**Kick-off: dual-arm wheeled mobile manipulator for rental**

A rental firm wants robots to hire by the week to laboratories and service integrators. Each robot drives on wheels and has two seven-axis arms, five-finger hands and a camera head. The firm will take 100 a year. Hirers change often, drive into door frames and load vans in a hurry.

What it must do:

- Carry 3 kg in each hand, both at once.
- Pick up and set down on shelves from 300 to 1,700 mm above the floor, gripping 150 mm behind the shelf's edge with its base against that edge.
- Drive at 1.2 m/s or more on level floor.
- Take ramps of 1 in 12 and thresholds of 13 mm, the limits in accessible buildings.
- Run 3 hours on a charge. The firm's chargers are 48 V.

Limits:

- No wider than 700 mm with its arms down, for 800 mm doors.
- No taller than 1,750 mm, to stand in the firm's vans.
- No heavier than 120 kg, for their ramps.

Hirers also fit their own tools, so under each hand there must be a flange to ISO 9409-1-31.5-4-M5.

An emergency stop must be within reach of a standing person. After a stop, a bystander must be able to free someone who is caught, even with the computer dead.

Damaged outer covers must be exchangeable at the hirer's site by one technician with hand tools. Use is indoors, on floors that are mopped.

Cost aim: €35,000 a robot in parts and labour.

We build linear slides and automation axes. Our longest mill takes 1,400 mm, and at this volume I will not sign for any single tool above €10,000.

## Design

**Shelves set the shoulder, and the shoulder must move**

I start with the shelves. The base is 552 mm across its bumpers, so its front lies 276 mm ahead of centre. I put the arms 105 mm ahead of centre. A grip 150 mm behind the shelf's edge is then 321 mm ahead of the shoulder. With the shoulder fixed at 1,390 mm, a grip at 300 mm would need an arm of √(1,090² + 321²) = 1,136 mm. Its 3 kg alone would ask 33 N·m, and the arm's own weight would grow too.

If the shoulders travel, a shorter arm will do. Mine is 639 mm from shoulder to flange and 734 mm to the middle of the grip. Lowered by 480 mm, the shoulder stands at 910 mm and the low shelf needs 689 mm. The high shelf needs 446 mm.

A telescopic mast would be shorter when folded, but one fixed column with its stop button is 1,588 mm high and already fits the van. It saves a second stage of rails. The chest rides in front of the column on two size 15 rails.

The column is a 6063 extrusion with a closed box at its back to take the arms' twist. It is 1,265 mm long, so our mill reaches both rail pads and their shoulders in one set-up. Two steel blades, 6 mm thick, carry the chest through 9 mm slots in the front panel, so there is no wide opening for fingers.

With both loaded arms straight ahead I estimate 160 N·m on the carriage. Its blocks are 64 mm apart and there are two at each level, so each takes about 1.25 kN against a rating of 11.4 kN.

A belt would be cheaper than a screw, but a broken belt drops the chest. I use a 16 × 5 ball screw and a 400 W servo with a brake. It gives 2π × 1.27 N·m × 0.9 / 5 mm = 1,436 N. Chest, arms, head and load come to about 32 kg, or 314 N.

**Fourteen joints in two slim arms**

With 3 kg at 734 mm the shoulder carries 21.6 N·m, and about 8 kg of arm at 0.31 m adds 24, so 46 in all. By the same sum the elbow needs 22 and the wrist 7.4. One joint size throughout would make the wrist heavy and load every joint above it. Three sizes cover it:

| Joints | Needed | Rated | Peak |
|---|---|---|---|
| shoulder, 2 | 46 N·m | 52 | 92 |
| upper arm roll, elbow | 22 | 24 | 54 |
| forearm roll, wrist, 2 | 7.4 | 7.7 | 20 |

Reaching full speed in 0.4 s adds 18, 7 and 1 N·m, which the peaks cover.

Each joint is a module: strain wave reducer, frameless motor, spring brake, two encoders and a driver board. Planetary gears cost less, but their play at the shoulder would show at the fingertips. The output runs on a crossed roller bearing. At the shoulder it sees at most 77 N·m of tilt and bears about 220. One bearing can therefore hold the next link by a single cheek, where a fork would need a second bearing and more width.

The price is in the reducers. Their rims are 70, 66 and 56 mm, to fit arms of 70 to 79 mm, and they are built to order. Their maker must confirm the ratings before we commit.

The cost aim settles the links. There are six kinds, 200 of each a year. Milled from block, most of the metal would become chips. They are investment cast in A356, heat-treated to T6 and machined only at the joint seats and threads. Their covers, and the chest and head shells, are printed in PA12, because an injection tool for a chest shell would break the €10,000 limit. To save a sensor in each joint, torque is read from motor current.

A 5.0 mm sleeve runs from board to board down each arm, through the hollow joints, whose tubes have an 8 mm bore. It holds 1.5 mm² of copper a pole behind a 10 A fuse, the data pair and a brake release core. No plug passes a tube, so contacts are crimped first and clicked into their plugs after threading. That makes a joint exchange a depot job.

In the hand, small linear servos bend the digits. At 100 N on an 8 mm lever each gives 0.8 N·m, or about 9 N at a fingertip 90 mm away. That holds about 1 kg in a pinch. The full 3 kg must be hooked or wrapped against the rubber palm.

**Standing firm while the arms reach out**

If the drive wheels carried the robot, it would rock on them as the arms moved. I let four swivel castors, bolted to the chassis, carry it and press the two drive wheels down with springs. Each wheel trails on a swing arm. The spring gives 83 N × 160/120 = 111 N at the tyre, and the wheel's own weight brings it to about 145 N, wherever the arms are.

The battery lies well back, with a 10 kg steel counterweight under the chassis. About the front castors these two hold 6,000 kg·mm, against 4,000 from 6 kg held straight ahead. The tyres' push of 2 × 145 N, 171 mm behind those castors' contact, lifts with another 5,000. That and the arms' own weight are left to column and base, so the whole balance, with ramps and braking, must be worked out from weighed parts. A load held behind the column can still overturn the robot, so the controller keeps loads ahead. Each arm's first two joints also need hard stops against reaching back, their angles to be worked out. Under a hanging upper arm of 278 mm, a forearm bent back still holds its load 734 − 278 − 105 = 351 mm behind centre, past the rear castors, so that pose must be checked for tipping.

For loads on the wheels I allow 101 kg of robot until one is weighed, though my estimate is 89. On the ramp, 107 kg with its load pulls with 87 N. The two motors give 10 N·m / 85 mm = 118 N each. Parked facing down, each tyre holds 44 N, and the trailing arm eases its pressure to about 109 N, so it needs a friction of 0.4. For mopped ramps the wheel springs must be stronger, sized by test and checked for tipping.

A 50 mm castor wheel won't climb 13 mm. Each has an acetal shoe ahead of it whose ramp starts 15 mm up and leaves the wheel a 3 mm step.

**Stopping, freeing and putting together**

The stop button is on top of the column. It drops two contactors, and every brake closes. While it is latched, it feeds four hold-to-release buttons beside it: each arm, the lift and the wheels. They reach only the brake coils and need no computer. While its supply is dead, each joint board shorts its motor's windings, which slows a freed arm.

A freed lift would sink slowly onto anyone caught under the chest, so a key with a T-handle hangs on the column's back. It goes through the column's cap into the top of the ball screw. Fitted first, and then turned clockwise with the lift's button held, it raises the chest. That takes 314 N × 5 mm / (2π × 0.9) = 0.28 N·m. Before each new grip on the handle the button is let go, so that the brake holds the chest. A key left in the screw would whirl above the stop button when the lift next runs, so a switch in its holder must keep the contactors open until it hangs there again.

The chassis is built first, with wheels, battery and drivers. Top plate, electronics, deck and column form a second unit that is lowered onto it. Skirts, castors, head and arms follow, and the chest's front and belly close last.

**Against the brief**

What I still ask for, here and above, the model that follows doesn't have, and all of it holds up its release.

- 3 kg in each hand: not yet shown for a hooked or wrapped load, missed for a fingertip pinch. Will the firm accept 1 kg there? The wrist has only 4% in hand and the elbow 9%, on estimated weights. Arm and hand must be weighed and the reducers' ratings confirmed, or those joints made stronger.
- Shelves, 300 to 1,700 mm: met, with 45 mm of reach to spare at the bottom. There the hand must slope down by 30° or more, so a flat object can only be pinched. Hands hanging straight meet the base before the lift is down, and only the controller prevents it. A contact mat over the deck and its sloping rim, where they land, must stop the lift too.
- Speed: met, 1.48 m/s. Above 0.7 m/s is allowed only on floor mapped as level, since a sill struck askew at full speed may overturn it. A front sensor must slow it for sills that the map lacks. To brake to 0.7 m/s at 0.5 m/s² it must see them at least (1.48² − 0.7²) / (2 × 0.5) = 1.7 m ahead, which is to be tested.
- Ramp: to be tested for grip, with elbows in.
- Threshold: to be tested forward with elbows in. Missed in reverse, where the trailing arms ease the tyres, so it must turn round first.
- Running time: 960 Wh / 280 W = 3.4 h on an estimated load, to be tested.
- 48 V: open. The battery's 15 iron phosphate cells charge to 15 × 3.65 = 54.8 V, so the firm must tell us its chargers' end voltage and current. The charger also needs a dock that meets the contacts under the base.
- Mopped floors: to be tested. Those contacts hang 25 mm above the floor.
- Width 600 mm, height 1,588 mm: met. But the elbows stand 24 mm a side beyond the bumpers and can strike a door frame first. What that blow does to brackets and reducers must be worked out, and the elbows padded if need be.
- Mass: 89 kg estimated, to be weighed.
- Tool flange: met in bolt circle and recess diameter. A 5 mm pin fixed in the flange would ask for a hole in every tool, so the pin sits in the hand and comes off with it. Missed in depth: the cable tube's rim leaves a pilot only 2.3 mm in the middle, and the recess must reach the standard's depth.
- Stop and release: reach met with the button's top 1,588 mm up, release of arms, lift and wheels to be tested, and so is raising the chest with its key. Missed for the fingers, which no release button reaches: each actuator needs a pin that pulls out by hand, and room to slide back. A freed arm must be held, though its shorted windings slow it.
- Covers: met for the arm covers, head, chest front, skirts, rear door, foot collar and band. A lower skirt in one ring would come off only downward, with the robot raised, so it is two halves. Their screws lie above the bumpers, and each half comes straight off with its bumper, whose lead unplugs behind it. Collar and band are halves too, screwed to the column's sides. Missed for the chest's rear shell, the deck, the column's front panel and the arms' red cones and rings, which are trapped by their neighbours. These must be split and screwed on from outside, and the cones and rings must also lose the inner ends that sit in chest and arm.
- Castings: I estimate 86 MPa in the shoulder link at a drive's peak, against about 90 at yield as cast. That is too close, and the T6 treatment brings yield to about 165 MPa, 1.9 times the stress. That covers one peak, not fatigue: daily lifts at 46 + 18 N·m bring about 60 MPa each, so the link's life must be worked out, notches included, and its wall thickened if it falls short. The first ones must be load-tested.
- Tool limit and cost: not costed. Cast links, printed covers, three joint sizes and torque from current serve them, but the tools for castings, column and deck must be priced, and parts and labour added up.

design.py (build123d, millimetres) builds the pieces and their assembly, and ends with product, the parts list, where each made piece names the folder of its shop programs. Its other words: bodies: what moves as one, the first standing still; joins: how the copies of a body hold; joints: a tree, each at 0 in the pose drawn; stops: copies that meet at the end of a range; loops: pins that close a linkage; couples: gears, screws, belts and cables; rolls: how it runs on the floor; springs: their two ends; cables: drawn only; order: each copy with the way it comes from, and how far; show: about six seconds of the product at work; along: threaded on before the wire is fixed; yearly: how many are made in a year; spec: the ratings, loads, sizes and flows of such a product; drives: what moves each axis; tools: tool points with their payload; tolerances: datums, sizes and fits that matter, by piece. Part 1 of 6:

FILE: design.py
"""Dual-arm wheeled mobile manipulator: round base, lift column, two seven-axis arms, five-finger hands and a camera head."""

import math
from collections import defaultdict
from contextlib import contextmanager
from functools import cache
from types import SimpleNamespace as Sizes

from build123d import *


# ---------------------------------------------------------------- fits and standard parts
PRESS, SNUG, SLIP, BOND = 0.03, 0.01, 0.02, 0.05  # on the diameter: interference of a hub, of a bearing ring; clearance of a pilot; glue line
PRINT_PLAY, PIN_PLAY = 0.2, 0.2  # a side on a printed piece; on the diameter round a shaft in a printed hole
LEAD_IN, SEAM = 0.5, 0.3  # chamfer at seats; gap round a cover
EDGE_BREAK = 0.3  # on cut edges that a hand meets
PITCH = {2: 0.4, 2.5: 0.45, 3: 0.5, 4: 0.7, 5: 0.8, 6: 1, 8: 1.25}
CLEARANCE = {2: 2.4, 2.5: 2.9, 3: 3.4, 4: 4.5, 5: 5.5, 6: 6.6, 8: 9}
COUNTERBORE = {2: 4.6, 2.5: 5.2, 3: 6.2, 4: 8, 5: 9.5, 6: 11}
CAP_HEAD = {2: (3.8, 1.5), 2.5: (4.5, 2), 3: (5.5, 2.5), 4: (7, 3), 5: (8.5, 4), 6: (10, 5), 8: (13, 6)}  # ISO 4762: head, key
BUTTON_HEAD = {3: (5.7, 1.65, 2), 4: (7.6, 2.2, 2.5), 5: (9.5, 2.75, 3), 8: (14, 4.4, 5)}  # ISO 7380: head, height, key
PAN_HEAD = {2.2: (4.2, 1.8), 2.9: (5.5, 2.4)}  # screws for plastics: head, height
PILOT = {2.2: 1.7, 2.9: 2.3}
SUNK_HEAD = 2.24  # ISO 10642: head over thread diameter

# ---------------------------------------------------------------- base
BASE_R, SKIRT_T = 260, 2
SKIRT_Z = (34, 108, 281)  # lower edge, seam, upper edge
WINDOW_Z, WINDOW_ANGLE, WINDOW_END, WINDOW_R = (196, 274), 79, 68, 248  # the surround of the scanner window
WINDOW_OUTER, WINDOW_INNER = (199, 272, 77), (201, 252, 75)  # its opening at the skin and inside: from, to, half angle
WINDOW_LAND = 2  # the opening runs straight for so far at its inner edge
BUMPER_R, BUMPER_Z, BUMPER_ANGLE, BUMPER_END = 276, (40, 65), 77, 8  # it spans the front, and its ends are rounded
REAR_BUMPER_ANGLE = 55  # a second length guards the back
BUMPER_LEAD, BUMPER_GROOVE = Sizes(angles=(-68, -131), d=8), (9, 2.6)  # their holes in the skirt; the groove in their back, for the leads
CLEAT_ANGLES, CLEAT_L = (15, 60), 30  # cleats on the chassis hold the lower front skirt, with screws above the bumper
DOOR_ANGLE, DOOR_TONGUE, DOOR_GAP = 123, 21.5, 0.2  # degrees: where the rear door begins, half of the battery's way out, the gap
VENTS = Sizes(d=8, angles=range(168, 193, 3), heights=range(200, 243, 14))  # in the rear door
DECK_R, DECK_Z, DECK_T = 234, (308, 335), 2.4  # plateau's radius; front deck and plateau; wall as formed
RAMP_Y, DECK_EDGE, DECK_SEAM, DECK_SPOT = (-44, -18), 7, 0.2, (10, 0.4)
PLATE_R, CHASSIS_Z, CHASSIS_T, TOP_Z, TOP_T = 257, 70, 8, 274, 6
FLOOR_Z = CHASSIS_Z + CHASSIS_T
TOP_WINDOW = Sizes(r=239, y=-103, corner=12)  # lightens the top plate's front
POST_W, POST_R, POST_ANGLES, INNER_POST = 20, 247.8, (118, 155), (110, -55)  # angles from the front
SKIRT_SCREW_Z = (101, 125, 250)
TRACK, WHEEL_D, WHEEL_W, AXLE_D = 400, 170, 45, 16
# The robot stands on four castors that are fixed to the chassis. Each drive wheel trails on a swing arm, and a spring presses its tyre down with 145 N, whatever the arms hold.
# The arms follow a 5 degree ramp or a 13 sill. Their pivots are high: driving at a sill presses the tyres harder, and braking eases them, so they slip before they can throw the robot over.
SWING_X, SWING_W, SWING_REACH, SWING_Z, SWING_R, SWING_RANGE = 165, 20, 120, 100, 14, (-4.5, 7)
SWING_BUFFER = Sizes(d=15, h=10, reach=(65, -50))  # on the chassis, one for each end of the range, from the pivot
SWING_TAIL = Sizes(t=12, end=174, slot=(14, 11))  # the spring's seat, with a slot for its post
SPRING = Sizes(reach=160, wire=2.2, d=17, coils=16, free=90, fitted=72)  # 4.6 N/mm, 83 N as fitted
SPRING_Y, SPRING_Z = SPRING.reach - SWING_REACH, SWING_Z + SWING_TAIL.t / 2
SPRING_POST, SPRING_WASHER = Sizes(d=10, l=SPRING_Z + SPRING.fitted - FLOOR_Z), Sizes(d=18, bore=6.4, t=1.6)  # ISO 7093
PIVOT_D, CLEVIS_W, CLEVIS_L, CLEVIS_GRID, CLEVIS_FLOOR = 10, 42, 44, (31, 30), 6
CASTOR = Sizes(x=119, y=183, trail=12, d=50, w=20, plate=54, holes=42, crown=13, crown_d=40, gap=27, leg=2.5, axle=8)
# The circlip on a castor's axle: DIN 471, 8 x 0.8
EXTERNAL_CIRCLIP_T = 0.8  # ring thickness
EXTERNAL_CIRCLIP_LUG = 3.2  # height of the lugs, across the ring
EXTERNAL_CIRCLIP_B = 1.5  # ring's width opposite the gap
EXTERNAL_CIRCLIP_HOLE = 1.2  # plier holes
EXTERNAL_CIRCLIP_WIDE = 2.4  # width of a lug, along the ring
EXTERNAL_CIRCLIP_GROOVE = 7.6  # groove diameter
EXTERNAL_CIRCLIP_GAP = 1.8  # gap between the lugs, fitted
SHOE = Sizes(reach=42, nose=15, heel=3, play=0.2, room=2, horn=5, root=6.5)  # a ramp of 16 degrees ahead of each castor's wheel lifts it to 3 below a sill's edge
COUNTERWEIGHT = Sizes(w=140, l=184, h=50, y=153, holes=(110, 130), relief=(6.5, 4))  # against both loaded arms held ahead, facing down a ramp; the controller keeps a load ahead of the column
BAY_Y, BAY_T, BAY_HALF, BAY_FLANGE, BAY_R, BAY_BEND, BAY_SCREWS = -95, 2, 223, 26, 254, 2, (-170, 0, 170)
BAY_WING = Sizes(x=226, angle=72, l=40, z=(200, 256))  # bent back from each end of the wall, it shuts the window's end to fingers
LIDAR = Sizes(y=-195, d=62, h=30, foot=4, holes=76, cable=-145)
CLINCH_HOLE = 4.2  # M3 self-clinching nut
BATTERY = Sizes(w=170, l=260, h=150, y=106)  # well back, against the arms' weight
STRAP_W, STRAP_T, STRAP_FOOT, STRAP_Y = 40, 2, 26, 120
STRAP_PAD = Sizes(w=150, free=6, fitted=4)  # foam
# Bought electrical units: size and places; each has two ears along y, for M4
EAR, EAR_T = 12, 2
STANDING = {"Computer": ((110, 110, 72), (0, -150)), "Wheel driver": ((31, 110, 100), (-108, 25)), "Lift driver": ((31, 110, 100), (108, 25))}
HANGING = {"Contactor": ((46, 70, 58), (-150, -15), (-200, -15)), "Precharge unit": ((30, 40, 28), (-205, 66)), "Safety relay": ((45, 100, 110), (-150, 112)),
           "Converter": ((98, 60, 30), (-10, 165)), "Brake resistor": ((30, 80, 16), (195, -15))}
CONTACTS = Sizes(w=70, l=22, h=45, y=-180, holes=50, foot=6)  # charging contacts: a dock's tongue passes under the skirt and meets them
FAN = Sizes(w=60, h=25, holes=50, at=(105, -112), slot=(44, 10), pitch=18)  # draws air in at the door and blows it out under the chassis
ANTENNA = Sizes(d=40, h=15, stud=8, at=(150, -25))  # under the plastic deck
GROMMET_D, CHASSIS_GROMMET = 14, (140, -62)
POWER_BOARD = Sizes(w=70, l=124, t=1.6, at=(140, 90), holes=(60, 114), stand=10, plugs=22)
POWER_ROWS = dict(battery=34, charger=22, converter=10, wheels=-10, lift=-22, left_arm=-34, right_arm=-46, release=52)  # a plug and a fuse each

# ---------------------------------------------------------------- column and lift
COLUMN_HALF, COLUMN_Y, COLUMN_TOP, COLUMN_WALL = 77, (-5, 149), 1545, 3  # depth and wall
RAIL_WALL = (115, 119)  # closes the back into a box, which takes the arms' twist and is the signal cables' duct
COLUMN_FOOT = TOP_Z + TOP_T
COLUMN_CHAMFER, COLUMN_ROUND, COLUMN_MOUTH = (24, 20), 8, 46.5
PORTS, PORT_BOSS = [(x, y) for x in (-66, 66) for y in (22, 108)], Sizes(x=58, w=14, r=3)  # M8 screw ports
PANEL_HALF, PANEL_T, PANEL_Y, PANEL_PLAY = 51, 3, -2.6, (1.5, 0.7)  # play in the extruded grooves: at each edge, and on the thickness
PANEL_CLEAT = Sizes(w=12, l=88, cap=(-18, 18), panel=(-36, 0, 36))  # under the cap; it holds the panel's three tongues
SLOT_X, SLOT_W, SLOT_END = 21, 9, 815
BAND_Z, COLLAR_T, COLLAR_FLARE, CAP_T = (392, 428), 1.5, 10, 4
COLLAR_SCREW_Z = {"Column band": 410, "Foot collar": 369}  # both are halves, each with a screw into the column's side
RELEASE_X, RELEASE_Y = dict(right_arm=-42, lift=-14, wheels=14, left_arm=42), 88  # a button for each group of brakes
BUTTONS = [("Stop button", -24, 48, 22.3), ("Power button", 36, 48, 16.2), *(("Release button", x, RELEASE_Y, 16.2) for x in RELEASE_X.values())]  # x, y, hole
SERVICE_SOCKET = Sizes(d=12, z=470)  # Ethernet, M12 X-coded, in the column's back
LIFT_KEY = Sizes(flats=5, l=200, sink=6, hole=8, handle=(80, 14, 14), z=1300, stand=10, holder=(16, 30))  # hangs on the column's back; through the cap it turns the ball screw by hand, above the stop button
LIFT_RANGE = (-480, 5)  # with the elbows bent; hands that hang straight down meet the deck at -260, and only the controller keeps them off it
PAD_Y, SHOULDER = 109, (4, 3)  # each rail lies against a milled shoulder, and these centre drive bracket and top block too
RAIL = Sizes(x=38, z=(795, 1440), w=15, h=15, pitch=60, holes=11, top=28, block=(34, 61.4), grid=26, blocks=(1323, 1387))  # size 15 profile rail
RAIL_HOLES = [sum(RAIL.z) / 2 + RAIL.pitch * (k - RAIL.holes // 2) for k in range(RAIL.holes)]
BALL_SCREW = Sizes(y=55, d=16, lead=5, z=(792, 1447), nut=28, nut_l=50, flange=(48, 40, 10), pcd=38)  # 16 x 5
SUPPORT = Sizes(d=54, t=10, pilot=36, pilot_l=17, pcd=44, sink=4)  # FK12 fixed support
COUPLING_Z, SET_SCREW_Z = 719, (6, 29)  # the coupling's lower end, and its screws from there
TOP_BEARING = (10, 26, 8)  # 6000
LIFT_MOTOR = Sizes(w=60, l=135, pilot=50, pcd=70, shaft=14, shaft_l=30)  # 60 frame
DRIVE_Z, SHELF_T, BRACKET_FRONT, BRACKET_BACK, BRACKET_ROOT = (700, 790), (12, 15), 25, 14, 3
SHOULDER_X = RAIL.x + RAIL.w / 2
REGISTER = 0.02  # each shoulder, and each side that goes between them, is held to this either way
BRACKET_HALF = SHOULDER_X - 2 * REGISTER
BRACKET_SCREW_Z, TOP_BLOCK_Z, BUFFER = (712, 778), (1445, 1460), Sizes(x=36, y=73, d=15, h=25)
SWITCH = Sizes(l=45, gap=3, early=4)  # the carriage passes a limit switch's face, and trips it before the buffers
CARRIAGE = Sizes(half=56, z=(1295, 1415), t=11, boss=18, front=27, sink=5.5, screw_y=34, screw_z=(1342, 1359, 1376), dowel_z=(1326, 1392))
BLADE_T, BLADE_Z, BLADE_DOWEL = 6, (1318, 1400), 6  # two dowels at each end of a blade carry the arms' moment
HARNESS = Sizes(d=6, ys=(36, 47, 58), zs=(520, 1000), stand=4.4)  # left harness, camera lead and right harness, and their clips on the column's wall
USB_D, USB_A, USB_C = 4.5, Sizes(shell=(12, 4.5, 9), grip=(16, 8, 28)), Sizes(shell=(8.3, 2.4, 6.6), grip=(12, 6.4, 22))  # the camera's USB 3 lead and its plugs
USB_PORT = (22, 118)  # x, z on the computer's back
CHAIN = Sizes(w=27, h=15, y=22, end=28, floor=2.5, holes=14, fixed_z=1124, moving_z=1349, bend_z=1390, stand=15)  # energy chain, bent at eight cable diameters
HARNESS_PLUG = Sizes(y=(-8, 12), h=dict(left=7, right=13))  # on each blade's upper edge, where its harness ends; the camera's lead passes over the left one

# ---------------------------------------------------------------- chest, neck and head
ARM_X, ARM_Y, ARM_Z = 250, -105, 1390
CHEST_WALL, CHEST_EDGE, CHEST_BLEND = 3, 7, 9
CHEST_FRONT = [(57, 1420), (71, 1442), (90, 1442), (120, 1435), (120, 1348), (96, 1318), (80, 1285)]  # x, z
CHEST_PLAN = [(0, -190), (114, -156), (114, -52), (84, -12)]  # x, y; the front is an arc
CHEST_SIDE = [(-168, 1280), (-191, 1310), (-191, 1396), (-181, 1427), (-158, 1446), (0, 1446), (0, 1314), (-125, 1280)]  # y, z
CHEST_FACET = [(114, -156, 1368), (58, -182, 1298), (80, -140, 1285)]
BIB = [(26, 1321), (44, 1333), (63, 1372), (77, 1418), (82, 1450)]  # x, z along the outer edge of the red trim
TRIM_W, CONE, SLEEVE = 5, Sizes(x=(114.3, 126), r=(47, 41)), (80, 72)
BELLY = Sizes(half=68, y=(-162, -108), t=4, screws=[(-45, -135), (45, -135)])
FRAME = Sizes(x=(73, 89), r=43, y=(-76, -58), notch=46, step=1412, tongue_y=-20, tongue_z=(1347, 1386), root=10.5)
TONGUE_SCREWS, TONGUE_DOWELS = [(-48, 1356), (-30, 1377)], [(-48, 1377), (-30, 1356)]  # y, z
REAR_SCREWS, SHELL_SCREWS = (52, 1362), (94, 1338)  # x, z
NECK_Y, TILT_Z, NECK_WELL = -135, 1437, 34
NECK_PLATE = Sizes(half=36, front=-165, z=(1386, 1403), screws=12)  # its screws stand over the frame's tongue
PAN_BEARING, TILT_BEARING = (20, 32, 7), (5, 16, 5)  # 6804 and 625
SERVO = Sizes(w=21.4, l=40, h=37, horn=20, horn_h=10, pcd=14, holes=[(-7, 25), (7, 25)])
PEDESTAL = Sizes(half=29, r=14, foot=1404, floor=1406, lip=1443, corner=2.6)
FORK = Sizes(half=52, gap=31, r=13, depth=17, root=3, z=(1453, 1466), screws=[(-22, 0), (22, 0)])
NECK_BOX = Sizes(half=56, depth=24, r=6)
NECK_CABLE = Sizes(d=14, at=[(0, 6)])  # passes a USB-C plug
PAN_RANGE, TILT_RANGE = (-80, 80), (-45, 45)  # panned beyond 15, the controller allows 20 up, and beyond 60 also only 20 down: the head clears column and chest
HEAD = Sizes(w=234, h=63, z=1540, y=(-203, -104), wall=3, edge=14)
BEZEL, VISOR, VISOR_TRIM, LAMP_D = (227, 56, 4), (198, 29, 2), 4, 10
BEZEL_SCREWS, BEZEL_SINK = [(-75, 6), (75, 6)], 1.6  # from below: x, and y from the head's front
CAMERA = Sizes(w=124, h=29, l=26, holes=95, y=-196)

# ---------------------------------------------------------------- arm joints; z runs from the output face to the rear
OUT_PILOT, OUT_SPIGOT, OUT_RECESS, OUT_T, OUT_PLATE, DOWEL_D = 20, 2, 3.5, 10, 7, 5  # pilot and pin of ISO 9409-1-31.5-4-M5
DOWEL_HOLE = 5.1  # in the link: the pilot centres it, the pin only clocks it
OUT_THREAD, SEAL_Z = 6, (1, 2.5)  # depth of the flange's threads; the lip seal in front of the rollers
ROTOR_BEARING, BEARING_Z, WAVE_T = (15, 21, 4), OUT_T + 2, 0.5  # 6702; the front one floats against the wave washer
# The rear bearing, an F6702, locates the rotor both ways against the wave generator's thrust, 150 N at most: its flange lies between housing and brake, its inner ring between a shoulder and a spiral ring.
BEARING_FLANGE, SPIRAL_RING = Sizes(d=23, t=0.8), Sizes(groove=14.5, d=16.8, t=0.5, land=0.8)
REAR_WALL = 3.2  # of a motor housing; the M2 screws of brake and board engage all of it
GENERATOR_BORE, SHAFT_BORE, SHAFT_END, SHAFT_FLATS, SHAFT_SHOULDER, CABLE_TUBE = 22, 11, 14, 13, 17, (10, 8)
JOINT_BOARD = Sizes(d=44, hole=8.6, t=1.2, r=17.4, stand=3.6, output_track=7.4, motor_track=10.7)
CODE_DISC = Sizes(d=26, t=1, hub=20, recess=18.4, sink=2.3, l=4.8, gap=2.3)  # the motor's encoder is optical, so the output's ring is the only magnet under the board
SUPPLY_CORE, SIGNAL_CORE, BRAID = 1.4, 0.6, 0.4  # over the ETFE of 0.5 and 0.08 mm2; the sleeve's wall
ARM_CABLE = round(3 * SUPPLY_CORE + 2 * BRAID, 1)  # six supply cores lie round the three signal cores
ARM_BEND, BUSH = 3 * ARM_CABLE, Sizes(bore=7, lip=10.2, t=0.6)  # the bush keeps the cable off the board's edge
# On a joint board, a supply and a signal plug for each length of arm cable; mouth: how far from its middle the cores leave it, and z: how high
SUPPLY_PLUGS, SIGNAL_PLUGS = Sizes(x=3.3, y=13, mouth=4.5, z=1), Sizes(tube=(9.1, -1.5), rim=(16, -6.3), mouth=2.2, z=0.8)
LEAD_HOLE, BRAKE_LEAD = Sizes(r=16.4, angle=180, d=4), (-3.3, -19.2)
BRAKE_SINK, BRAKE_BORE = REAR_WALL, 20.6  # its own two screws hold the brake while the board is off; its coil runs unbroken from 24 to 30 across, inside screws and lead way
BULKHEAD = 10  # the wall of a link that a joint is screwed to
EFFICIENCY = 0.7  # of a reducer


def joint_sizes(**given):
    """The sizes of a joint's bought parts, and the levels that follow from them."""
    j = Sizes(**given)
    j.seat = j.case_l + j.flange_t
    j.stack_z = (j.case_l + 0.5 + j.winding, j.case_l + 0.5 + j.winding + j.stack)
    j.wall_z = (j.stack_z[1] + j.winding + 0.7, j.stack_z[1] + j.winding + 0.7 + REAR_WALL)
    j.bearing_z = j.wall_z[1] - ROTOR_BEARING[2]
    j.board_z = j.wall_z[1] + j.brake_h + JOINT_BOARD.stand
    j.track_z = j.board_z - CODE_DISC.gap
    j.tail_z = (j.wall_z[1] + SPIRAL_RING.t + SPIRAL_RING.land, j.track_z - CODE_DISC.sink)
    j.head_z = j.collar or j.case_l - j.spline_w
    j.bore = j.flange_d + 1
    return j


# Weight and 3 kg ask 46, 22 and 7.4 N m of the three sizes; reaching full speed in 0.4 s adds 18, 7 and 1.
# They tilt the output bearings with 77, 40 and 19 N m at most; the crossed rollers bear about 220, 140 and 75.
# Reducers and brakes are slim units built to order round standard gear sets and discs; their outer sizes follow the links
JOINT_20 = joint_sizes(size=20, series="high-torque cup", ratio=160, rated=52, peak=92, speed=150, body_d=57, flange_d=70, flange_t=3, pcd=64, screw=3, screw_l=40, screws=8, start=22.5, case_l=36, spline_w=7, collar=5, roller=4, out_d=52, cup_d=51,
                       out_pcd=38, out_screws=6, motor_d=50, gap_d=35, rotor_bore=26, stack=16, winding=3, torque=0.48, housing_d=54, brake_d=50, brake_h=10, brake=0.6, grams=(100, 165, 59, 68, 150))
JOINT_17 = joint_sizes(size=17, series="cup", ratio=120, rated=24, peak=54, speed=180, body_d=54, flange_d=66, flange_t=3, pcd=60, screw=3, screw_l=16, screws=6, start=0, case_l=33, spline_w=7, collar=0, roller=3.5, out_d=45, cup_d=43,
                       out_pcd=31.5, out_screws=4, motor_d=50, gap_d=35, rotor_bore=26, stack=10, winding=3, torque=0.32, housing_d=54, brake_d=50, brake_h=10, brake=0.6, grams=(105, 120, 45, 43, 113))
JOINT_14 = joint_sizes(size=14, series="cup", ratio=100, rated=7.8, peak=20, speed=180, body_d=45, flange_d=56, flange_t=2.5, pcd=50.5, screw=2.5, screw_l=14, screws=4, start=45, case_l=27, spline_w=6, collar=0, roller=2.5, out_d=39, cup_d=35.5,
                       out_pcd=31.5, out_screws=4, motor_d=40, gap_d=25.5, rotor_bore=17, stack=7, winding=2.5, torque=0.11, housing_d=45, brake_d=41, brake_h=8, brake=0.2, grams=(68, 62, 30, 20, 78))
ARM_RANGES = {1: (-175, 175), 2: (-22, 202), 3: (-175, 175), 4: (-87, 112), 5: (-175, 175), 6: (-72, 72), 7: (-90, 90)}  # the controller's limits
PAYLOAD = 3  # kg in each hand

# ---------------------------------------------------------------- arm links
# A link's z runs up the hanging arm; its cross joint lies along x, with the output at -x and the cover at +x.
# Rows: z, from x, to x, half depth, corner radius at -x, at +x. Split: x, z along the cover's seam. Seams round the body: from x, at z.
RING_GAP, POCKET_WALL = 4, 4
RING_PLUG, CAP_SCREWS = 8, [(0, -30), (0, 30)]  # how far a red ring enters its link; the shoulder cap's screws
SHOULDER_LINK = Sizes(cross=JOINT_20, roll=JOINT_20, face=34, length=123, throat=84, root=20, well=51, cap_room=54, cable=(-86.5, -93.5), seams=[(-50, -117)],
                      rows=[(-60, -54, 38, 38, 6, 38), (-78, -52, 39, 38.5, 14, 39), (-96, -44, 39, 39, 31, 39), (-112, -39, 39, 39, 39, 39), (-123, -39, 39, 39, 39, 39)],
                      split=[(-50.5, 45), (-50.5, -66), (-34, -90), (-34, -110)], screws=[(-10, 27), (10, 27), (-26, -54), (26, -54)], deep_screw=-99.5)
SHOULDER_HOUSING = Sizes(cross=JOINT_20, roll=JOINT_17, face=34, length=134, r=39.5, x=(-31, 55), edges=(4, 8), block=59, tube=39, zero_holes=[(-24, -49), (24, -49)],
                         split=[(46, 45), (46, -59)], screws=[(-24.8, 24.8, 46), (24.8, 24.8, 46), (-34.5, -54, 46), (34.5, -54, 46)])
UPPER_ARM = Sizes(cross=JOINT_17, roll=JOINT_17, face=34, length=144, neck=19,
                  rows=[(0, -39, 39, 39, 39, 39), (-15, -39, 41, 39, 38, 35), (-35, -39, 45, 38, 28, 21), (-55, -35, 47, 37, 11, 10), (-80, -31, 47, 37, 4, 8)],
                  split=[(39, -190), (39, -66), (30, -47), (30, -4)], screws=[(-31, -39, 30), (31, -39, 30), (-22, -166, 39), (22, -166, 39)])
ELBOW_BRACKET = Sizes(cross=JOINT_17, roll=JOINT_14, face=34, length=121, throat=56, root=8, cable=(-59, -66), seams=[],
                      rows=[(-38, -50, 37, 37, 10, 37), (-54, -48, 38, 37.5, 16, 38), (-68, -42, 38, 38, 30, 38), (-84, -38, 38, 38, 38, 38), (-117, -38, 38, 38, 38, 38)],
                      split=[(-46.5, 45), (-46.5, -42), (-34, -60), (-34, -71)], screws=[(0, 25), (-20, -28), (20, -28)], port=(22, 9, -69))
FOREARM = Sizes(cross=JOINT_14, roll=JOINT_14, face=30, length=136, neck=18,
                rows=[(0, -38, 38, 38, 38, 38), (-14, -38, 41, 38, 37, 34), (-30, -37, 44, 37, 27, 25), (-50, -32, 40, 36, 11, 12), (-75, -27, 37, 36, 4, 7)],
                split=[(29, -180), (29, -4)], screws=[(-29, -34, 29), (29, -34, 29), (-21, -157, 29), (21, -157, 29)])
WRIST_BRACKET = Sizes(cross=JOINT_14, roll=JOINT_14, face=30, length=104, throat=41, root=8, cable=(-43, -49), seams=[(-22, -60)],
                      rows=[(-37, -46, 36, 36, 9, 36), (-47, -46, 37, 37, 12, 37), (-58, -45, 37, 37, 18, 37), (-69, -41, 37, 37, 30, 37), (-76, -35, 35, 35, 35, 35)],
                      split=[(-42.5, 45), (-42.5, -28), (-39, -38), (-39, -54)], screws=[(0, 24), (-20, -20), (20, -20)])
CHANNEL_W, COVER_SKIN = 8, 2  # the cheek's cable way; at the throat the cover is only a skin, and the casting keeps the cheek's thickness
CHEEK_SCREW = Sizes(sink=5.5, thread=5)  # its counterbore under the cover, and its length in the output flange
CHANNEL_RAMP = (8, 13)  # the channel's floor falls toward the joint's bore, for the cable's bend: depth at the axis, and length
BODY_SEAM, ZERO_HOLE = (1, 0.5), (2.5, 2.5)  # width and depth; the holes take the gauge that zeroes the joint
BOARD_CAP = Sizes(lip=1, t=1, wall=2, skirt=2.5, tab=(7, 4.8), screw_z=3, screw_l=12)  # comes off to bare a roll joint's plugs
KEY_HOLE = 5.5  # lets a straight key reach the screws at a link's top

# ---------------------------------------------------------------- hand; z = 0 on the tool flange, the palm faces +x
ADAPTER = Sizes(d=60, bore=56.8, top=27, floor=5, stub=18, square=15, end=-30, socket_z=13, screws=(-18, -25), groove=(6.4, 2.4, 24.5))
SOCKET_BACK = Sizes(thread=3.5, terminals=6, d=5)  # what the tool socket reaches in; it passes below the heads of the last joint's screws
PALM_ROWS = [(-11, -13, 15, 15, 13, 14), (-17, -14, 20, 28, 13, 14), (-27, -14, 24, 38, 14, 13), (-42, -14, 25, 42, 14, 12), (-90, -14, 25, 43, 14, 12), (-118, -13, 26, 43, 12, 10), (-133, -11, 26, 43, 10, 10)]
PALM_NECK, PALM_SPLIT, PALM_COVER_TOP = 26, -8.8, -33
PALM_SCREWS = [(y, -100) for y in (-20, 20)] + [(y, -58) for y in (-33, 33)]
HAND_BOARD = Sizes(w=54, l=28, t=1.6, x=1, z=-53, holes=46)
HAND_PLUGS = Sizes(row=10.2, fingers=(-20, -10, 10, 20), tool=0, thumb=18, h=6.3, supply=(0, -9), signal=(8, -0.6))  # on the board: fingers and tool socket in the lower row, the thumb's two drives in the upper
PALM_FLARE = (13, 4)  # width and thickness of the room in which the arm cable's cores spread to their plug
KNUCKLE, FINGER_PITCH, FINGER_W, FINGER_T, FINGER_RANGE = (5.5, -127), 20, 17, 19, 75
PROXIMAL_L, TIP_L, TIP_PEG = 32, 26, (7, 12)
DISTAL_L = {"long": 40, "medium": 32, "short": 20, "thumb": 11}
FINGERS = {"index": "medium", "middle": "long", "ring": "medium", "little": "short"}
THUMB = Sizes(x=15, y=29, z=-37, reach=73, neck=15, half=13, lug=6, range=80, tip_angle=28, screws=[(-9.5, 36), (9.5, 36)],
              side=[(-22, 58), (-26, 9), (-15.8, -4), (-8, -4), (-4, -7), (5, -7), (12, 0), (15, 22), (15, 58)])
THUMB_HUB = Sizes(x=1, z=38, pin=(3.5, 48), screws=(-3, 3), screw_l=4)  # steel; where its tang begins in the thumb, the tang's cross pin, and the set screws on the shaft's flat
PRONG = 3.5  # half the width of a finger's lever
ROD_X, CRANK, CRANK_ANGLE, LINK_T, KNUCKLE_PIN, LINK_PIN, EYE_BORE, RUN = -8, 7, 35, 1.5, 3, 2, 2.1, 0.25
# Each actuator swings on a pin in its tail and its rod's eye is pinned to the lever, so it takes thrust only.
ACTUATOR = Sizes(w=12, z=(10.5, 50.5), tail=53, rod=4, eye=4.4)
GEARMOTOR = Sizes(d=14, flats=12, l=36, shaft=4, shaft_l=19, flat=1.5)  # keyed by its flats and bedded in adhesive, so that it has no play; a screw lies across its tail
PALM_PAD, THUMB_PAD, RUBBER_T = Sizes(w=58, l=62, x=24, z=-84), Sizes(w=18, l=30, z=39), 2  # grip pads
GRIP_RING = Sizes(wall=1.5, t=0.6)  # on both ends of the palm's shafts
CRADLE = 0.3  # room round a finger's actuator
ROD_Z = -ROD_X * math.tan(math.radians(FINGER_RANGE / 2))
LEVER_R = math.hypot(ROD_X, ROD_Z)
ROD_PIN, TAIL_PIN = (ROD_X, ROD_Z), (ROD_X, ACTUATOR.tail)
THUMB_SPLIT = ROD_X - ACTUATOR.w / 2 - 2  # behind the actuator's swing
GROUND_PIN = (CRANK * math.cos(math.radians(CRANK_ANGLE)), CRANK * math.sin(math.radians(CRANK_ANGLE)))
TIP_PIN = (-GROUND_PIN[0], GROUND_PIN[1])


# ================================================================ features that many pieces share
UP, DOWN = (Align.CENTER, Align.CENTER, Align.MIN), (Align.CENTER, Align.CENTER, Align.MAX)
FLIP, CENTRE = Rot(180, 0, 0), [(0, 0)]


def level(z):
    return Pos(0, 0, z)


def facing(origin, out, x=None):
    """A place whose z points out of the material."""
    return Plane(origin, x_dir=x or ((0, 1, 0) if out[0] else (1, 0, 0)), z_dir=out).location


def polar(r, angle):
    return r * math.cos(math.radians(angle)), r * math.sin(math.radians(angle))


def circle_of(count, pcd, start=None):
    return [polar(pcd / 2, (180 / count if start is None else start) + 360 * k / count) for k in range(count)]


def grid_of(across, along, at=(0, 0)):
    return sorted({(at[0] + i * across / 2, at[1] + k * along / 2) for i in (-1, 1) for k in (-1, 1)})


def both_sides(half):
    """A whole outline from its half at +x."""
    return [*half, *[(-x, y) for x, y in reversed(half) if x]]


def block(x, y, z, mode=Mode.ADD):
    with Locations((min(x), min(y), min(z))):
        Box(abs(x[1] - x[0]), abs(y[1] - y[0]), abs(z[1] - z[0]), align=Align.MIN, mode=mode)


def boss(face, spots, d, height):
    with Locations(*[face * Pos(*p) for p in spots]):
        Cylinder(d / 2, height, align=UP)


def drill(face, spots, d, depth):
    with Locations(*[face * Pos(*p) for p in spots]):
        Cylinder(d / 2, depth, align=DOWN, mode=Mode.SUBTRACT)


def tap(face, spots, d, depth):
    """A blind thread, with its core hole three pitches deeper."""
    drill(face, spots, d, depth)
    drill(face, spots, d - PITCH[d], depth + 3 * PITCH[d])


def counterbore(seat, spots, d, grip, above):
    """A cap screw's clearance hole under its seat, and the room for its head above."""
    drill(seat, spots, CLEARANCE[d], grip)
    drill(seat * level(above), spots, COUNTERBORE[d], above)


def countersink(face, spots, d, size):
    with Locations(*[face * Pos(*p) for p in spots]):
        Cone(d / 2, d / 2 + size, size, align=DOWN, mode=Mode.SUBTRACT)


def sunk_hole(face, spots, d, grip):
    """Takes a countersunk screw, flush with the face."""
    drill(face, spots, CLEARANCE[d], grip)
    countersink(face, spots, CLEARANCE[d], (d * SUNK_HEAD - CLEARANCE[d]) / 2)


def seat(face, d, depth):
    """A bore with a lead-in."""
    drill(face, CENTRE, d, depth)
    countersink(face, CENTRE, d, LEAD_IN)


def spigot(face, d, height):
    boss(face, CENTRE, d, height - LEAD_IN)
    with Locations(face * level(height)):
        Cone(d / 2, d / 2 - LEAD_IN, LEAD_IN, align=DOWN)


def break_rims(faces, openings=math.inf):
    """Breaks the outer edges of faces, and those of their openings from that size on."""
    wires = [wire for face in faces for wire in (face.outer_wire(), *(hole for hole in face.inner_wires() if hole.length / math.pi > openings))]
    chamfer([edge for wire in wires for edge in wire.edges()], EDGE_BREAK)


def outline(points, radius=0, inset=0):
    with BuildSketch() as sketch:
        Polygon(*points, align=None)
        if inset:
            offset(amount=-inset, kind=Kind.INTERSECTION)
        if radius:
            fillet(sketch.vertices(), radius)
    return sketch.sketch


def along_x(sketch, x, mode=Mode.ADD):
    """Extrudes a sketch in y, z from x[0] to x[1]."""
    extrude(Plane.YZ.offset(x[0]) * sketch, x[1] - x[0], dir=(1, 0, 0), mode=mode)


def along_y(sketch, y, mode=Mode.ADD):
    """Extrudes a sketch in x, z from y[0] to y[1]."""
    extrude(Plane.XZ.offset(-y[0]) * sketch, y[1] - y[0], dir=(0, 1, 0), mode=mode)


def along_z(sketch, z, mode=Mode.ADD):
    extrude(Plane.XY.offset(z[0]) * sketch, z[1] - z[0], dir=(0, 0, 1), mode=mode)


def revolved(profile):
    """A round piece from its half section, given as radius and z."""
    with BuildPart() as part:
        with BuildSketch(Plane.XZ):
            Polygon(*profile, align=None)
        revolve(axis=Axis.Z)
    return part.part


def ring(outer, inner, z0, z1):
    return revolved([(inner / 2, z0), (outer / 2, z0), (outer / 2, z1), (inner / 2, z1)])


def stadium(r, z, end):
    """Round about (0, z), with straight sides that run to end."""
    with BuildSketch() as sketch:
        with Locations((0, z)):
            Circle(r)
        with Locations((0, (z + end) / 2)):
            Rectangle(2 * r, abs(end - z))
    return sketch.sketch


def pill(w, h):
    with BuildSketch() as sketch:
        SlotOverall(w, h)
    return sketch.sketch


def oval(x0, x1, half, r0, r1):
    """A section with corner radius r0 at x0 and r1 at x1: anything from a circle to a rounded rectangle."""
    r0, r1 = (min(r, half - 0.5, (x1 - x0) * r / (r0 + r1) - 0.5) for r in (r0, r1))
    p = [(x0 + r0, -half), (x1 - r1, -half), (x1, r1 - half), (x1, half - r1), (x1 - r1, half), (x0 + r0, half), (x0, half - r0), (x0, r0 - half)]
    edges = []
    with BuildLine():
        for k, r in zip((0, 2, 4, 6), (r1, r1, r0, r0)):
            edges += [Line(p[k], p[k + 1]), RadiusArc(p[k + 1], p[(k + 2) % 8], -r)]
    return Face(Wire(edges))


def sections(rows, count=17, ends=(0, 0)):
    """Ovals at even steps, on curves that pass through the rows and never overshoot. An end of 0 runs out straight, one of 1 keeps its slope."""
    rates = [[(v - u) / (b[0] - a[0]) for u, v in zip(a, b)] for a, b in zip(rows, rows[1:])]
    inner = [[2 * p * q / (p + q) if p * q > 0 else 0 for p, q in zip(a, b)] for a, b in zip(rates, rates[1:])]
    slopes, faces = [[ends[0] * v for v in rates[0]], *inner, [ends[1] * v for v in rates[-1]]], []
    for i in range(count):
        z = rows[0][0] + (rows[-1][0] - rows[0][0]) * i / (count - 1)
        k = min(sum(z < row[0] for row in rows[1:]), len(rows) - 2)
        h = rows[k + 1][0] - rows[k][0]
        t = (z - rows[k][0]) / h
        sizes = [(1 + 2 * t) * (1 - t) ** 2 * a + t * (1 - t) ** 2 * h * p + t * t * (3 - 2 * t) * b + t * t * (t - 1) * h * q for a, b, p, q in zip(rows[k], rows[k + 1], slopes[k], slopes[k + 1])]
        faces.append(level(z) * oval(*sizes[1:]))
    return faces


# ================================================================ standard parts
def key_socket(z, flats, depth):
    with BuildSketch(Plane.XY.offset(z)) as hexagon:
        RegularPolygon(flats / 2, 6, major_radius=False)
    extrude(hexagon.sketch, -depth, mode=Mode.SUBTRACT)


def cap_screw(d, length):
    head, key = CAP_HEAD[d]
    with BuildPart() as part:
        add(revolved([(0, -length), (d / 2, -length), (d / 2, 0), (head / 2, 0), (head / 2, d), (0, d)]))
        key_socket(d, key, d / 2)
    return part.part


def button_screw(d, length):
    head, height, key = BUTTON_HEAD[d]
    with BuildPart() as part:
        add(revolved([(0, -length), (d / 2, -length), (d / 2, 0), (head / 2, 0), (head / 2, 0.2 * height), (0.4 * head, 0.7 * height), (0.27 * head, height), (0, height)]))
        key_socket(height, key, 0.6 * height)
    return part.part


def sunk_screw(d, length):
    with BuildPart() as part:
        add(revolved([(0, -length), (d / 2, -length), (d / 2, (1 - SUNK_HEAD) * d / 2), (SUNK_HEAD * d / 2, 0), (0, 0)]))
        key_socket(0, 0.6 * d, 0.4 * d)
    return part.part


def tapping_screw(d, length):
    head, height = PAN_HEAD[d]
    with BuildPart() as part:
        add(revolved([(0, -length), (d / 2, -length), (d / 2, 0), (head / 2, 0), (head / 2, 0.6 * height), (0.35 * head, height), (0, height)]))
        key_socket(height, 0.4 * head, height / 2)
    return part.part


def pin(d, length):
    return revolved([(0, 0), (0.4 * d, 0), (d / 2, 0.15 * d), (d / 2, length - 0.15 * d), (0.4 * d, length), (0, length)])


def spring_pin(d, length):
    """Coiled, and drawn as it sits in its hole."""
    with BuildPart() as part:
        add(pin(d + PRESS, length))
        drill(level(length), CENTRE, d / 2, length)
    return part.part


def raceway(bore, d, w, play):
    """Where a ball bearing's two rings meet; the balls are drawn as a ridge on the inner one."""
    r, depth = (bore + d) / 4 + play, (d - bore) / 8
    return [(r, 0), (r, 0.3 * w), (r + depth, 0.42 * w), (r + depth, 0.58 * w), (r, 0.7 * w), (r, w)]


def outer_ring(bore, d, w):
    return revolved([(d / 2, w), (d / 2, 0), *raceway(bore, d, w, 0.02)])


def flanged_ring(bore, d, w):
    with BuildPart() as part:
        add(outer_ring(bore, d, w))
        add(ring(BEARING_FLANGE.d, d, w - BEARING_FLANGE.t, w))
    return part.part


def inner_ring(bore, d, w):
    return revolved([(bore / 2, w), (bore / 2, 0), *raceway(bore, d, w, 0)])


def set_screw(d, length):
    with BuildPart() as part:
        Cylinder(d / 2, length, align=DOWN)
        key_socket(0, d / 2, d / 2)
    return part.part


def hex_nut(d, flats, height):
    with BuildPart() as part:
        with BuildSketch():
            RegularPolygon(flats / 2, 6, major_radius=False)
            Circle(d / 2, mode=Mode.SUBTRACT)
        extrude(amount=height)
    return part.part


def make_clinch_nut():
    return revolved([(1.5, -0.9), (CLINCH_HOLE / 2, -0.9), (CLINCH_HOLE / 2, 0), (3.15, 0), (3.15, 1.5), (1.5, 1.5)])


def grommet(hole, panel):
    """The panel lies below z = 0; the small lip is pushed through it."""
    r = hole / 2
    return revolved([(r - 2, -panel - 2), (r, -panel - 2), (r + 1, -panel), (r, -panel), (r, 0), (r + 2, 0), (r + 1, 2), (r - 2, 2)])


def make_wave_washer():
    """Drawn flat, at its fitted height"""
    return ring(ROTOR_BEARING[1] - 0.2, ROTOR_BEARING[1] - 2.4, 0, WAVE_T)


def make_spiral_circlip():
    """Drawn as an open ring, as it sits in its groove"""
    s = SPIRAL_RING
    with BuildPart() as part:
        add(ring(s.d, s.groove, 0, s.t))
        block((0, s.d), (-0.9, 0.9), (0, s.t), Mode.SUBTRACT)
    return part.part


# ================================================================ arm joints
BOARD_HOLES, BRAKE_HOLES = circle_of(3, 2 * JOINT_BOARD.r, 0), circle_of(2, 2 * JOINT_BOARD.r, 90)


def case_holes(j):
    return circle_of(j.screws, j.pcd, j.start)


def output_holes(j):
    return circle_of(j.out_screws, j.out_pcd)


def dowel_hole(j):
    return [(j.out_pcd / 2, 0)]


def roller_track(j, play=0):
    """Where the crossed roller bearing's two rings meet; the rollers are drawn as a ridge on the inner one."""
    r, half = j.out_d / 2 + play, j.roller / math.sqrt(2)
    z = OUT_T - 0.5 - half
    return [(r, z - half), (r + half, z), (r, z + half)]


def output_flange(j):
    """The inner ring of the reducer's crossed roller bearing."""
    with BuildPart() as part:
        add(revolved([(CABLE_TUBE[0] / 2, 0), (j.out_d / 2, 0), *roller_track(j), (j.out_d / 2, OUT_T), (CABLE_TUBE[0] / 2, OUT_T)]))
        seat(FLIP, OUT_PILOT, OUT_RECESS)
        drill(FLIP, output_holes(j), 5, OUT_THREAD)
        drill(FLIP, dowel_hole(j), DOWEL_D, 5)
    return part.part


def output_bearing(j):
    """The outer ring of the crossed roller bearing, and the case round the cup. Behind a collar it is as wide as the flange, and the screws pass through it."""
    r, cup, end, bore = j.body_d / 2, j.cup_d / 2 + 1.2, j.case_l - j.spline_w, j.out_d / 2 + 0.05
    outside = [(r, j.collar), (j.flange_d / 2, j.collar), (j.flange_d / 2, end)] if j.collar else [(r, end)]
    with BuildPart() as part:
        add(revolved([(r - 1, SEAL_Z[0]), (r, SEAL_Z[0]), *outside, (cup, end), (cup, OUT_T + 0.5), (bore, OUT_T + 0.5), *roller_track(j, 0.05)[::-1], (bore, SEAL_Z[1]), (r - 1, SEAL_Z[1])]))
        if j.collar:
            drill(level(end), case_holes(j), CLEARANCE[j.screw], end - j.collar)
    return part.part


def output_seal(j):
    r, lip = j.body_d / 2 - 1, j.out_d / 2 - 0.3  # the lip presses on the flange
    front, back = SEAL_Z
    return revolved([(lip, front), (r, front), (r, back), (r - 0.8, back), (r - 0.8, front + 0.8), (lip, front + 0.8)])


def circular_spline(j):
    with BuildPart() as part:
        add(ring(j.flange_d, j.cup_d + 0.2, j.case_l - j.spline_w, j.case_l))
        drill(level(j.case_l), CENTRE, j.motor_d + 3, 1.5)
        drill(level(j.case_l), case_holes(j), CLEARANCE[j.screw], j.spline_w)
    return part.part


def flexspline(j):
    """The cup; its hub carries the rotor shaft's front bearing and the wave washer."""
    r, pocket, end, hub = j.cup_d / 2, (ROTOR_BEARING[1] + SLIP) / 2, j.case_l - 1.6, BEARING_Z + ROTOR_BEARING[2]
    return revolved([(SHAFT_BORE / 2, OUT_T), (13, OUT_T), (13, OUT_T + 1), (r, OUT_T + 1), (r, end), (r - 0.9, end), (r - 0.9, OUT_T + 1.9), (13, OUT_T + 1.9), (13, hub), (pocket, hub),
                     (pocket, BEARING_Z - WAVE_T), (SHAFT_BORE / 2, BEARING_Z - WAVE_T)])


def wave_generator(j):
    return ring(j.cup_d - 2, GENERATOR_BORE, j.case_l - j.spline_w, j.case_l - 1.5)

def stator(j):
    (z0, z1), r, bore = j.stack_z, j.motor_d / 2, j.gap_d / 2
    return revolved([(bore, z0 - j.winding), (r - 2, z0 - j.winding), (r - 2, z0), (r, z0), (r, z1), (r - 2, z1), (r - 2, z1 + j.winding), (bore, z1 + j.winding)])


def rotor(j):
    return ring(j.gap_d - 1, j.rotor_bore, *j.stack_z)


def brake_magnet(j):
    """Magnet, armature and counter plate, with three posts for the board; z = 0 on the motor housing."""
    with BuildPart() as part:
        add(ring(j.brake_d, BRAKE_BORE, 0, j.brake_h))
        drill(level(2.2), CENTRE, 31, 1.4)
        boss(level(j.brake_h), BOARD_HOLES, 4.2, JOINT_BOARD.stand)
        drill(level(j.brake_h + JOINT_BOARD.stand), BOARD_HOLES, CLEARANCE[2], j.brake_h + JOINT_BOARD.stand)
        counterbore(level(j.brake_h - BRAKE_SINK), BRAKE_HOLES, 2, j.brake_h - BRAKE_SINK, BRAKE_SINK)
        along_z(Rot(0, 0, LEAD_HOLE.angle - 90) * stadium(2, LEAD_HOLE.r + 1.6, j.brake_d), (0, j.brake_h), Mode.SUBTRACT)
    return part.part


def flatted(d, flats):
    """A circle with two flats, across y."""
    with BuildSketch() as sketch:
        Circle(d / 2)
        Rectangle(2 * d, flats, mode=Mode.INTERSECT)
    return sketch.sketch


def brake_disc(j):
    """Slides onto the rotor shaft's flats."""
    with BuildPart() as part:
        boss(level(1), CENTRE, 19, j.brake_h - 4.7)
        boss(level(1), CENTRE, 30, 1)
        drill(FLIP, CENTRE, ROTOR_BEARING[0] + 0.5, SPIRAL_RING.t + SPIRAL_RING.land + 0.4)
        along_z(flatted(SHAFT_END, SHAFT_FLATS), (0, j.brake_h), Mode.SUBTRACT)
    return part.part


def make_motor_encoder_ring():
    c, bore = CODE_DISC, SHAFT_END / 2
    return revolved([(bore, -c.l), (c.hub / 2, -c.l), (c.hub / 2, -c.t), (c.d / 2, -c.t), (c.d / 2, 0), (c.recess / 2, 0), (c.recess / 2, -c.sink), (bore, -c.sink)])


def make_output_encoder_ring():
    return ring(17.6, CABLE_TUBE[0] - 0.2 + BOND, -2, 0)


def motor_housing_profile(j):
    nose, bore, pocket, r = (j.motor_d + 3 - SLIP) / 2, (j.motor_d + BOND) / 2, (ROTOR_BEARING[1] + SLIP) / 2, (j.housing_d - SLIP) / 2
    z, (wall, back), shoulder, flange = j.case_l - 1.2, j.wall_z, j.motor_d / 2 - 1.2, BEARING_FLANGE.d / 2 + 0.2
    return [(bore + 0.3, z), (nose - 0.3, z), (nose, z + 0.3), (nose, j.case_l), (j.flange_d / 2, j.case_l), (j.flange_d / 2, j.seat), (r, j.seat), (r, back - LEAD_IN), (r - LEAD_IN, back),
            (flange, back), (flange, back - BEARING_FLANGE.t), (pocket + 0.3, back - BEARING_FLANGE.t), (pocket, back - BEARING_FLANGE.t - 0.3), (pocket, wall),
            (shoulder, wall), (shoulder, j.stack_z[1]), (bore, j.stack_z[1]), (bore, z + 0.3)]


def motor_housing(j):
    with BuildPart() as part:
        add(revolved(motor_housing_profile(j)))
        drill(level(j.seat), case_holes(j), CLEARANCE[j.screw], j.flange_t)
        drill(level(j.wall_z[1]), BOARD_HOLES + BRAKE_HOLES, 2, REAR_WALL)
        drill(level(j.wall_z[1]), [polar(LEAD_HOLE.r, LEAD_HOLE.angle)], LEAD_HOLE.d, REAR_WALL)
    return part.part


def rotor_shaft_profile(j):
    journal, cam, collar, magnets = (ROTOR_BEARING[0] + SNUG) / 2, (GENERATOR_BORE + PRESS) / 2, max(j.rotor_bore + 2, 24) / 2, (j.rotor_bore - BOND) / 2
    front, cam_z, step, end, tail = BEARING_Z + ROTOR_BEARING[2], j.case_l - j.spline_w, min(SHAFT_SHOULDER / 2, magnets), j.tail_z[1], (SHAFT_END - BOND) / 2
    rear = [(magnets, j.stack_z[1]), (step, j.stack_z[1])] if step < magnets else []
    land, (z0, z1) = (ROTOR_BEARING[0] - BOND) / 2, (j.wall_z[1] + way * SPIRAL_RING.t for way in (-1, 1))
    groove = [(journal, z0), (SPIRAL_RING.groove / 2, z0), (SPIRAL_RING.groove / 2, z1), (land, z1)]  # its front half lies under the bearing, as the journal's run-out
    return [(SHAFT_BORE / 2, BEARING_Z), (journal - 0.3, BEARING_Z), (journal, BEARING_Z + 0.3), (journal, front), (SHAFT_SHOULDER / 2, front), (SHAFT_SHOULDER / 2, cam_z), (cam - 0.3, cam_z), (cam, cam_z + 0.3),
            (cam, j.case_l - 1.5), (collar, j.case_l - 1.5), (collar, j.stack_z[0]), (magnets, j.stack_z[0]), *rear, (step, j.bearing_z), (journal, j.bearing_z), *groove,
            (land, j.tail_z[0]), (tail, j.tail_z[0]), (tail, end - 0.3), (tail - 0.3, end), (SHAFT_BORE / 2, end)]


def rotor_shaft(j):
    with BuildPart() as part:
        add(revolved(rotor_shaft_profile(j)))
        for side in (1, -1):
            block((-SHAFT_END, SHAFT_END), (side * (SHAFT_FLATS - BOND) / 2, side * SHAFT_END), j.tail_z, Mode.SUBTRACT)
    return part.part


def cable_tube_profile(j):
    bore, bond, r = CABLE_TUBE[1] / 2, (CABLE_TUBE[0] - BOND) / 2, CABLE_TUBE[0] / 2 - 0.1
    return [(bore + 0.3, OUT_RECESS - 1.2), (6, OUT_RECESS - 1.2), (6, OUT_RECESS), (bond, OUT_RECESS), (bond, OUT_T), (r, OUT_T + 0.4), (r, j.track_z - 0.3), (r - 0.3, j.track_z), (bore, j.track_z), (bore, OUT_RECESS - 0.9)]


def red_ring_profile(j, tube):
    """Closes the gap between two links, and hides the reducer's screws; a set screw holds it."""
    bore, plug, end = j.body_d / 2 + 0.5, j.bore / 2 - 0.05, RING_GAP + RING_PLUG
    return [(bore, 0.6), (tube - 1, 0.6), (tube - 1, RING_GAP), (plug, RING_GAP), (plug, end - LEAD_IN), (plug - LEAD_IN, end), (bore, end)]


def ring_screw(link, r):
    """The place of the red ring's set screw, at a radius from the link's roll axis."""
    return facing((r, 0, RING_GAP + RING_PLUG / 2 - link.length), (1, 0, 0))


def make_joint_board():
    with BuildPart() as part:
        add(ring(JOINT_BOARD.d, JOINT_BOARD.hole, 0, JOINT_BOARD.t))
        drill(level(JOINT_BOARD.t), BOARD_HOLES, 2.2, JOINT_BOARD.t)
    return part.part


def make_board_bush():
    """z = 0 on the board's top."""
    r, bore, under = JOINT_BOARD.hole / 2, BUSH.bore / 2, -JOINT_BOARD.t
    return revolved([(bore, under - 1), (r, under - 1), (r + 0.3, under), (r, under), (r, 0), (BUSH.lip / 2, 0), (BUSH.lip / 2, BUSH.t), (bore + BUSH.t, BUSH.t), (bore, 0)])


def make_motor_housing_20():
    return motor_housing(JOINT_20)


def make_motor_housing_17():
    return motor_housing(JOINT_17)


def make_motor_housing_14():
    return motor_housing(JOINT_14)


def make_rotor_shaft_20():
    return rotor_shaft(JOINT_20)


def make_rotor_shaft_17():
    return rotor_shaft(JOINT_17)


def make_rotor_shaft_14():
    return rotor_shaft(JOINT_14)


def make_cable_tube_20():
    return revolved(cable_tube_profile(JOINT_20))


def make_cable_tube_17():
    return revolved(cable_tube_profile(JOINT_17))


def make_cable_tube_14():
    return revolved(cable_tube_profile(JOINT_14))


def make_upper_arm_ring():
    return revolved(red_ring_profile(JOINT_17, SHOULDER_HOUSING.tube))


def make_forearm_ring():
    return revolved(red_ring_profile(JOINT_14, FOREARM.rows[0][3]))


# ================================================================ arm links
def cross_joint(link, z=0):
    """Where the cross joint's output face lies in a link."""
    return facing((-link.face, 0, z), (1, 0, 0), (0, 0, 1))


def joint_seat(j, joint, mouth, depth):
    """Room for a joint that goes in from its output side at mouth: the reducer's bore, the motor's pilot and the screws."""
    seat(joint * level(mouth) * FLIP, j.bore, j.seat - mouth)
    seat(joint * level(j.seat) * FLIP, j.housing_d, depth)
    tap(joint * level(j.seat) * FLIP, case_holes(j), j.screw, 7)


def output_mount(j, joint, grip=OUT_PLATE, above=0):
    """What goes on a joint's output flange: pilot, screw holes, dowel hole and cable way."""
    spigot(joint, OUT_PILOT - SLIP, OUT_SPIGOT)
    drill(joint * level(OUT_SPIGOT), CENTRE, 10, OUT_SPIGOT + grip + above)
    drill(joint, output_holes(j), CLEARANCE[5], grip)
    drill(joint, dowel_hole(j), DOWEL_HOLE, grip + above)
    if above:
        drill(joint * level(-grip), output_holes(j), COUNTERBORE[5], above)


def cover_room(link, gap=0, stock=0):
    """All that lies beyond a link's split. With a gap it is the cover's share, which touches only on the first flat."""
    out = math.copysign(1, link.split[0][0])
    seam = [(x + out * (stock + (gap if k > 1 else 0)), z) for k, (x, z) in enumerate(link.split)]
    seam[-1] = (seam[-1][0], seam[-1][1] + math.copysign(gap, seam[0][1] - seam[-1][1]))
    with BuildPart() as part:
        along_y(outline([*seam, (out * 100, seam[-1][1]), (out * 100, seam[0][1])]), (-50, 50))
    return part.part


def barrel(r, z, end, x, edges):
    """The round-ended box about a cross joint, with its two side edges rounded."""
    with BuildPart() as part:
        along_x(stadium(r, z, end), x)
        for side, radius in zip(x, edges):
            if radius:
                fillet([e for e in part.edges() if abs(e.center().X - side) < 0.01 and abs(e.center().Z - end) > 0.01], radius)
    return part.part


def barrel_skin(link):
    """Upper arm and forearm: round at the top, flowing into the cross joint's barrel."""
    z, x0, x1, r, *edges = link.rows[-1]
    with BuildPart() as part:
        add(barrel(r, -link.length, z, (x0, x1), edges))
        loft(sections(link.rows))
    return part.part


def barrel_pocket(link, x0, r, z, deep, end):
    """The hollow that opens toward the cover: deep beside the cross joint at z, and shallow behind its bulkhead."""
    with BuildSketch() as beside:
        add(deep)
        with Locations((0, z)):
            Circle(r, mode=Mode.SUBTRACT)
        fillet(beside.vertices(), 2)
    with BuildSketch() as behind:
        add(stadium(r - POCKET_WALL, z, end))
        add(beside.sketch)
    with BuildPart() as part:
        along_x(beside.sketch, (x0 + POCKET_WALL, 100))
        along_x(behind.sketch, (link.cross.seat - link.face + BULKHEAD, 100))
        drill(facing((100, 0, 0), (1, 0, 0)), [(y, z) for y, z, x in link.screws], 7.6, 200)
    return part.part


def arm_pocket(link):
    _, x0, _, r = link.rows[-1][:4]
    half, end = r - POCKET_WALL, 12 - link.length
    deep = outline(both_sides([(link.neck, -OUT_PLATE), (link.neck + 5, -42), (half, -66), (half, end)]))
    return barrel_pocket(link, x0, r, -link.length, deep, r + 4 - link.length)


def cover_threads(link):
    for y, z, x in link.screws:
        tap(facing((x, y, z), (1, 0, 0)), CENTRE, 2.5, 7)


def barrel_link(link):
    j, joint, mouth = link.cross, cross_joint(link, -link.length), link.face + link.rows[-1][1]
    with BuildPart() as part:
        add(barrel_skin(link))
        add(cover_room(link), mode=Mode.SUBTRACT)
        add(arm_pocket(link), mode=Mode.SUBTRACT)
        joint_seat(j, joint, mouth, BULKHEAD + 1)
        output_mount(link.roll, Pos())
        rim = link.rows[0][3] - EDGE_BREAK
        add(revolved([(rim, 0), (rim + 1, 0), (rim + 1, -1)]), mode=Mode.SUBTRACT)
        drill(level(-link.length / 2), output_holes(link.roll), KEY_HOLE, link.length)
        cover_threads(link)
    return part.part


def barrel_cover(link, skin, hollow, x1):
    with BuildPart() as part:
        add(skin)
        add(cover_room(link, SEAM), mode=Mode.INTERSECT)
        with BuildSketch() as room:
            add(hollow)
            with Locations(*[(y, z) for y, z, x in link.screws]):
                Circle(4.5, mode=Mode.SUBTRACT)
        along_x(room.sketch, (0, x1 - 2.5), Mode.SUBTRACT)
        for y, z, x in link.screws:
            if x != link.split[0][0]:
                boss(facing((x, y, z), (1, 0, 0)), CENTRE, 6, 1)
            counterbore(facing((x + 2, y, z), (1, 0, 0)), CENTRE, 2.5, 2, 20)
    return part.part


def arm_cover(link):
    z, _, x1, r = link.rows[-1][:4]
    return barrel_cover(link, barrel_skin(link), stadium(r - 7, -link.length, z + 18), x1)


def shoulder_housing_skin():
    link = SHOULDER_HOUSING
    with BuildPart() as part:
        add(barrel(link.r, 0, -link.block, link.x, link.edges))
        boss(level(RING_GAP - link.length), CENTRE, 2 * link.tube, link.length - RING_GAP - link.block)
    return part.part


def shoulder_housing_pocket():
    link, half = SHOULDER_HOUSING, SHOULDER_HOUSING.r - POCKET_WALL
    deep = outline(both_sides([(half, -12), (half, POCKET_WALL - link.block)]))
    return barrel_pocket(link, link.x[0], link.r, 0, deep, -link.r - 4)


def make_shoulder_housing():
    link = SHOULDER_HOUSING
    with BuildPart() as part:
        add(shoulder_housing_skin())
        add(cover_room(link), mode=Mode.SUBTRACT)
        add(shoulder_housing_pocket(), mode=Mode.SUBTRACT)
        joint_seat(link.cross, cross_joint(link), link.face + link.x[0], BULKHEAD + 1)
        joint_seat(link.roll, level(-link.length), RING_GAP, link.length - link.roll.seat - link.block + POCKET_WALL)
        drill(ring_screw(link, link.tube), CENTRE, 3, link.tube)
        drill(facing((link.x[0], 0, 0), (-1, 0, 0), (0, -1, 0)), link.zero_holes, *ZERO_HOLE)
        cover_threads(link)
    return part.part


def make_shoulder_housing_cover():
    link = SHOULDER_HOUSING
    return barrel_cover(link, shoulder_housing_skin(), stadium(link.r - 7, 0, 4 - link.block), link.x[1])


def bracket_form(link, inset=0):
    rows = [(z, x0 + inset, *(size - inset for size in sizes)) for z, x0, *sizes in link.rows]
    z, x0, _, r, edge = rows[0][:5]
    with BuildPart() as part:
        add(barrel(r, 0, z, (x0, 0), (edge, 0)))
        loft(sections(rows, ends=(0, 1)))
    return part.part
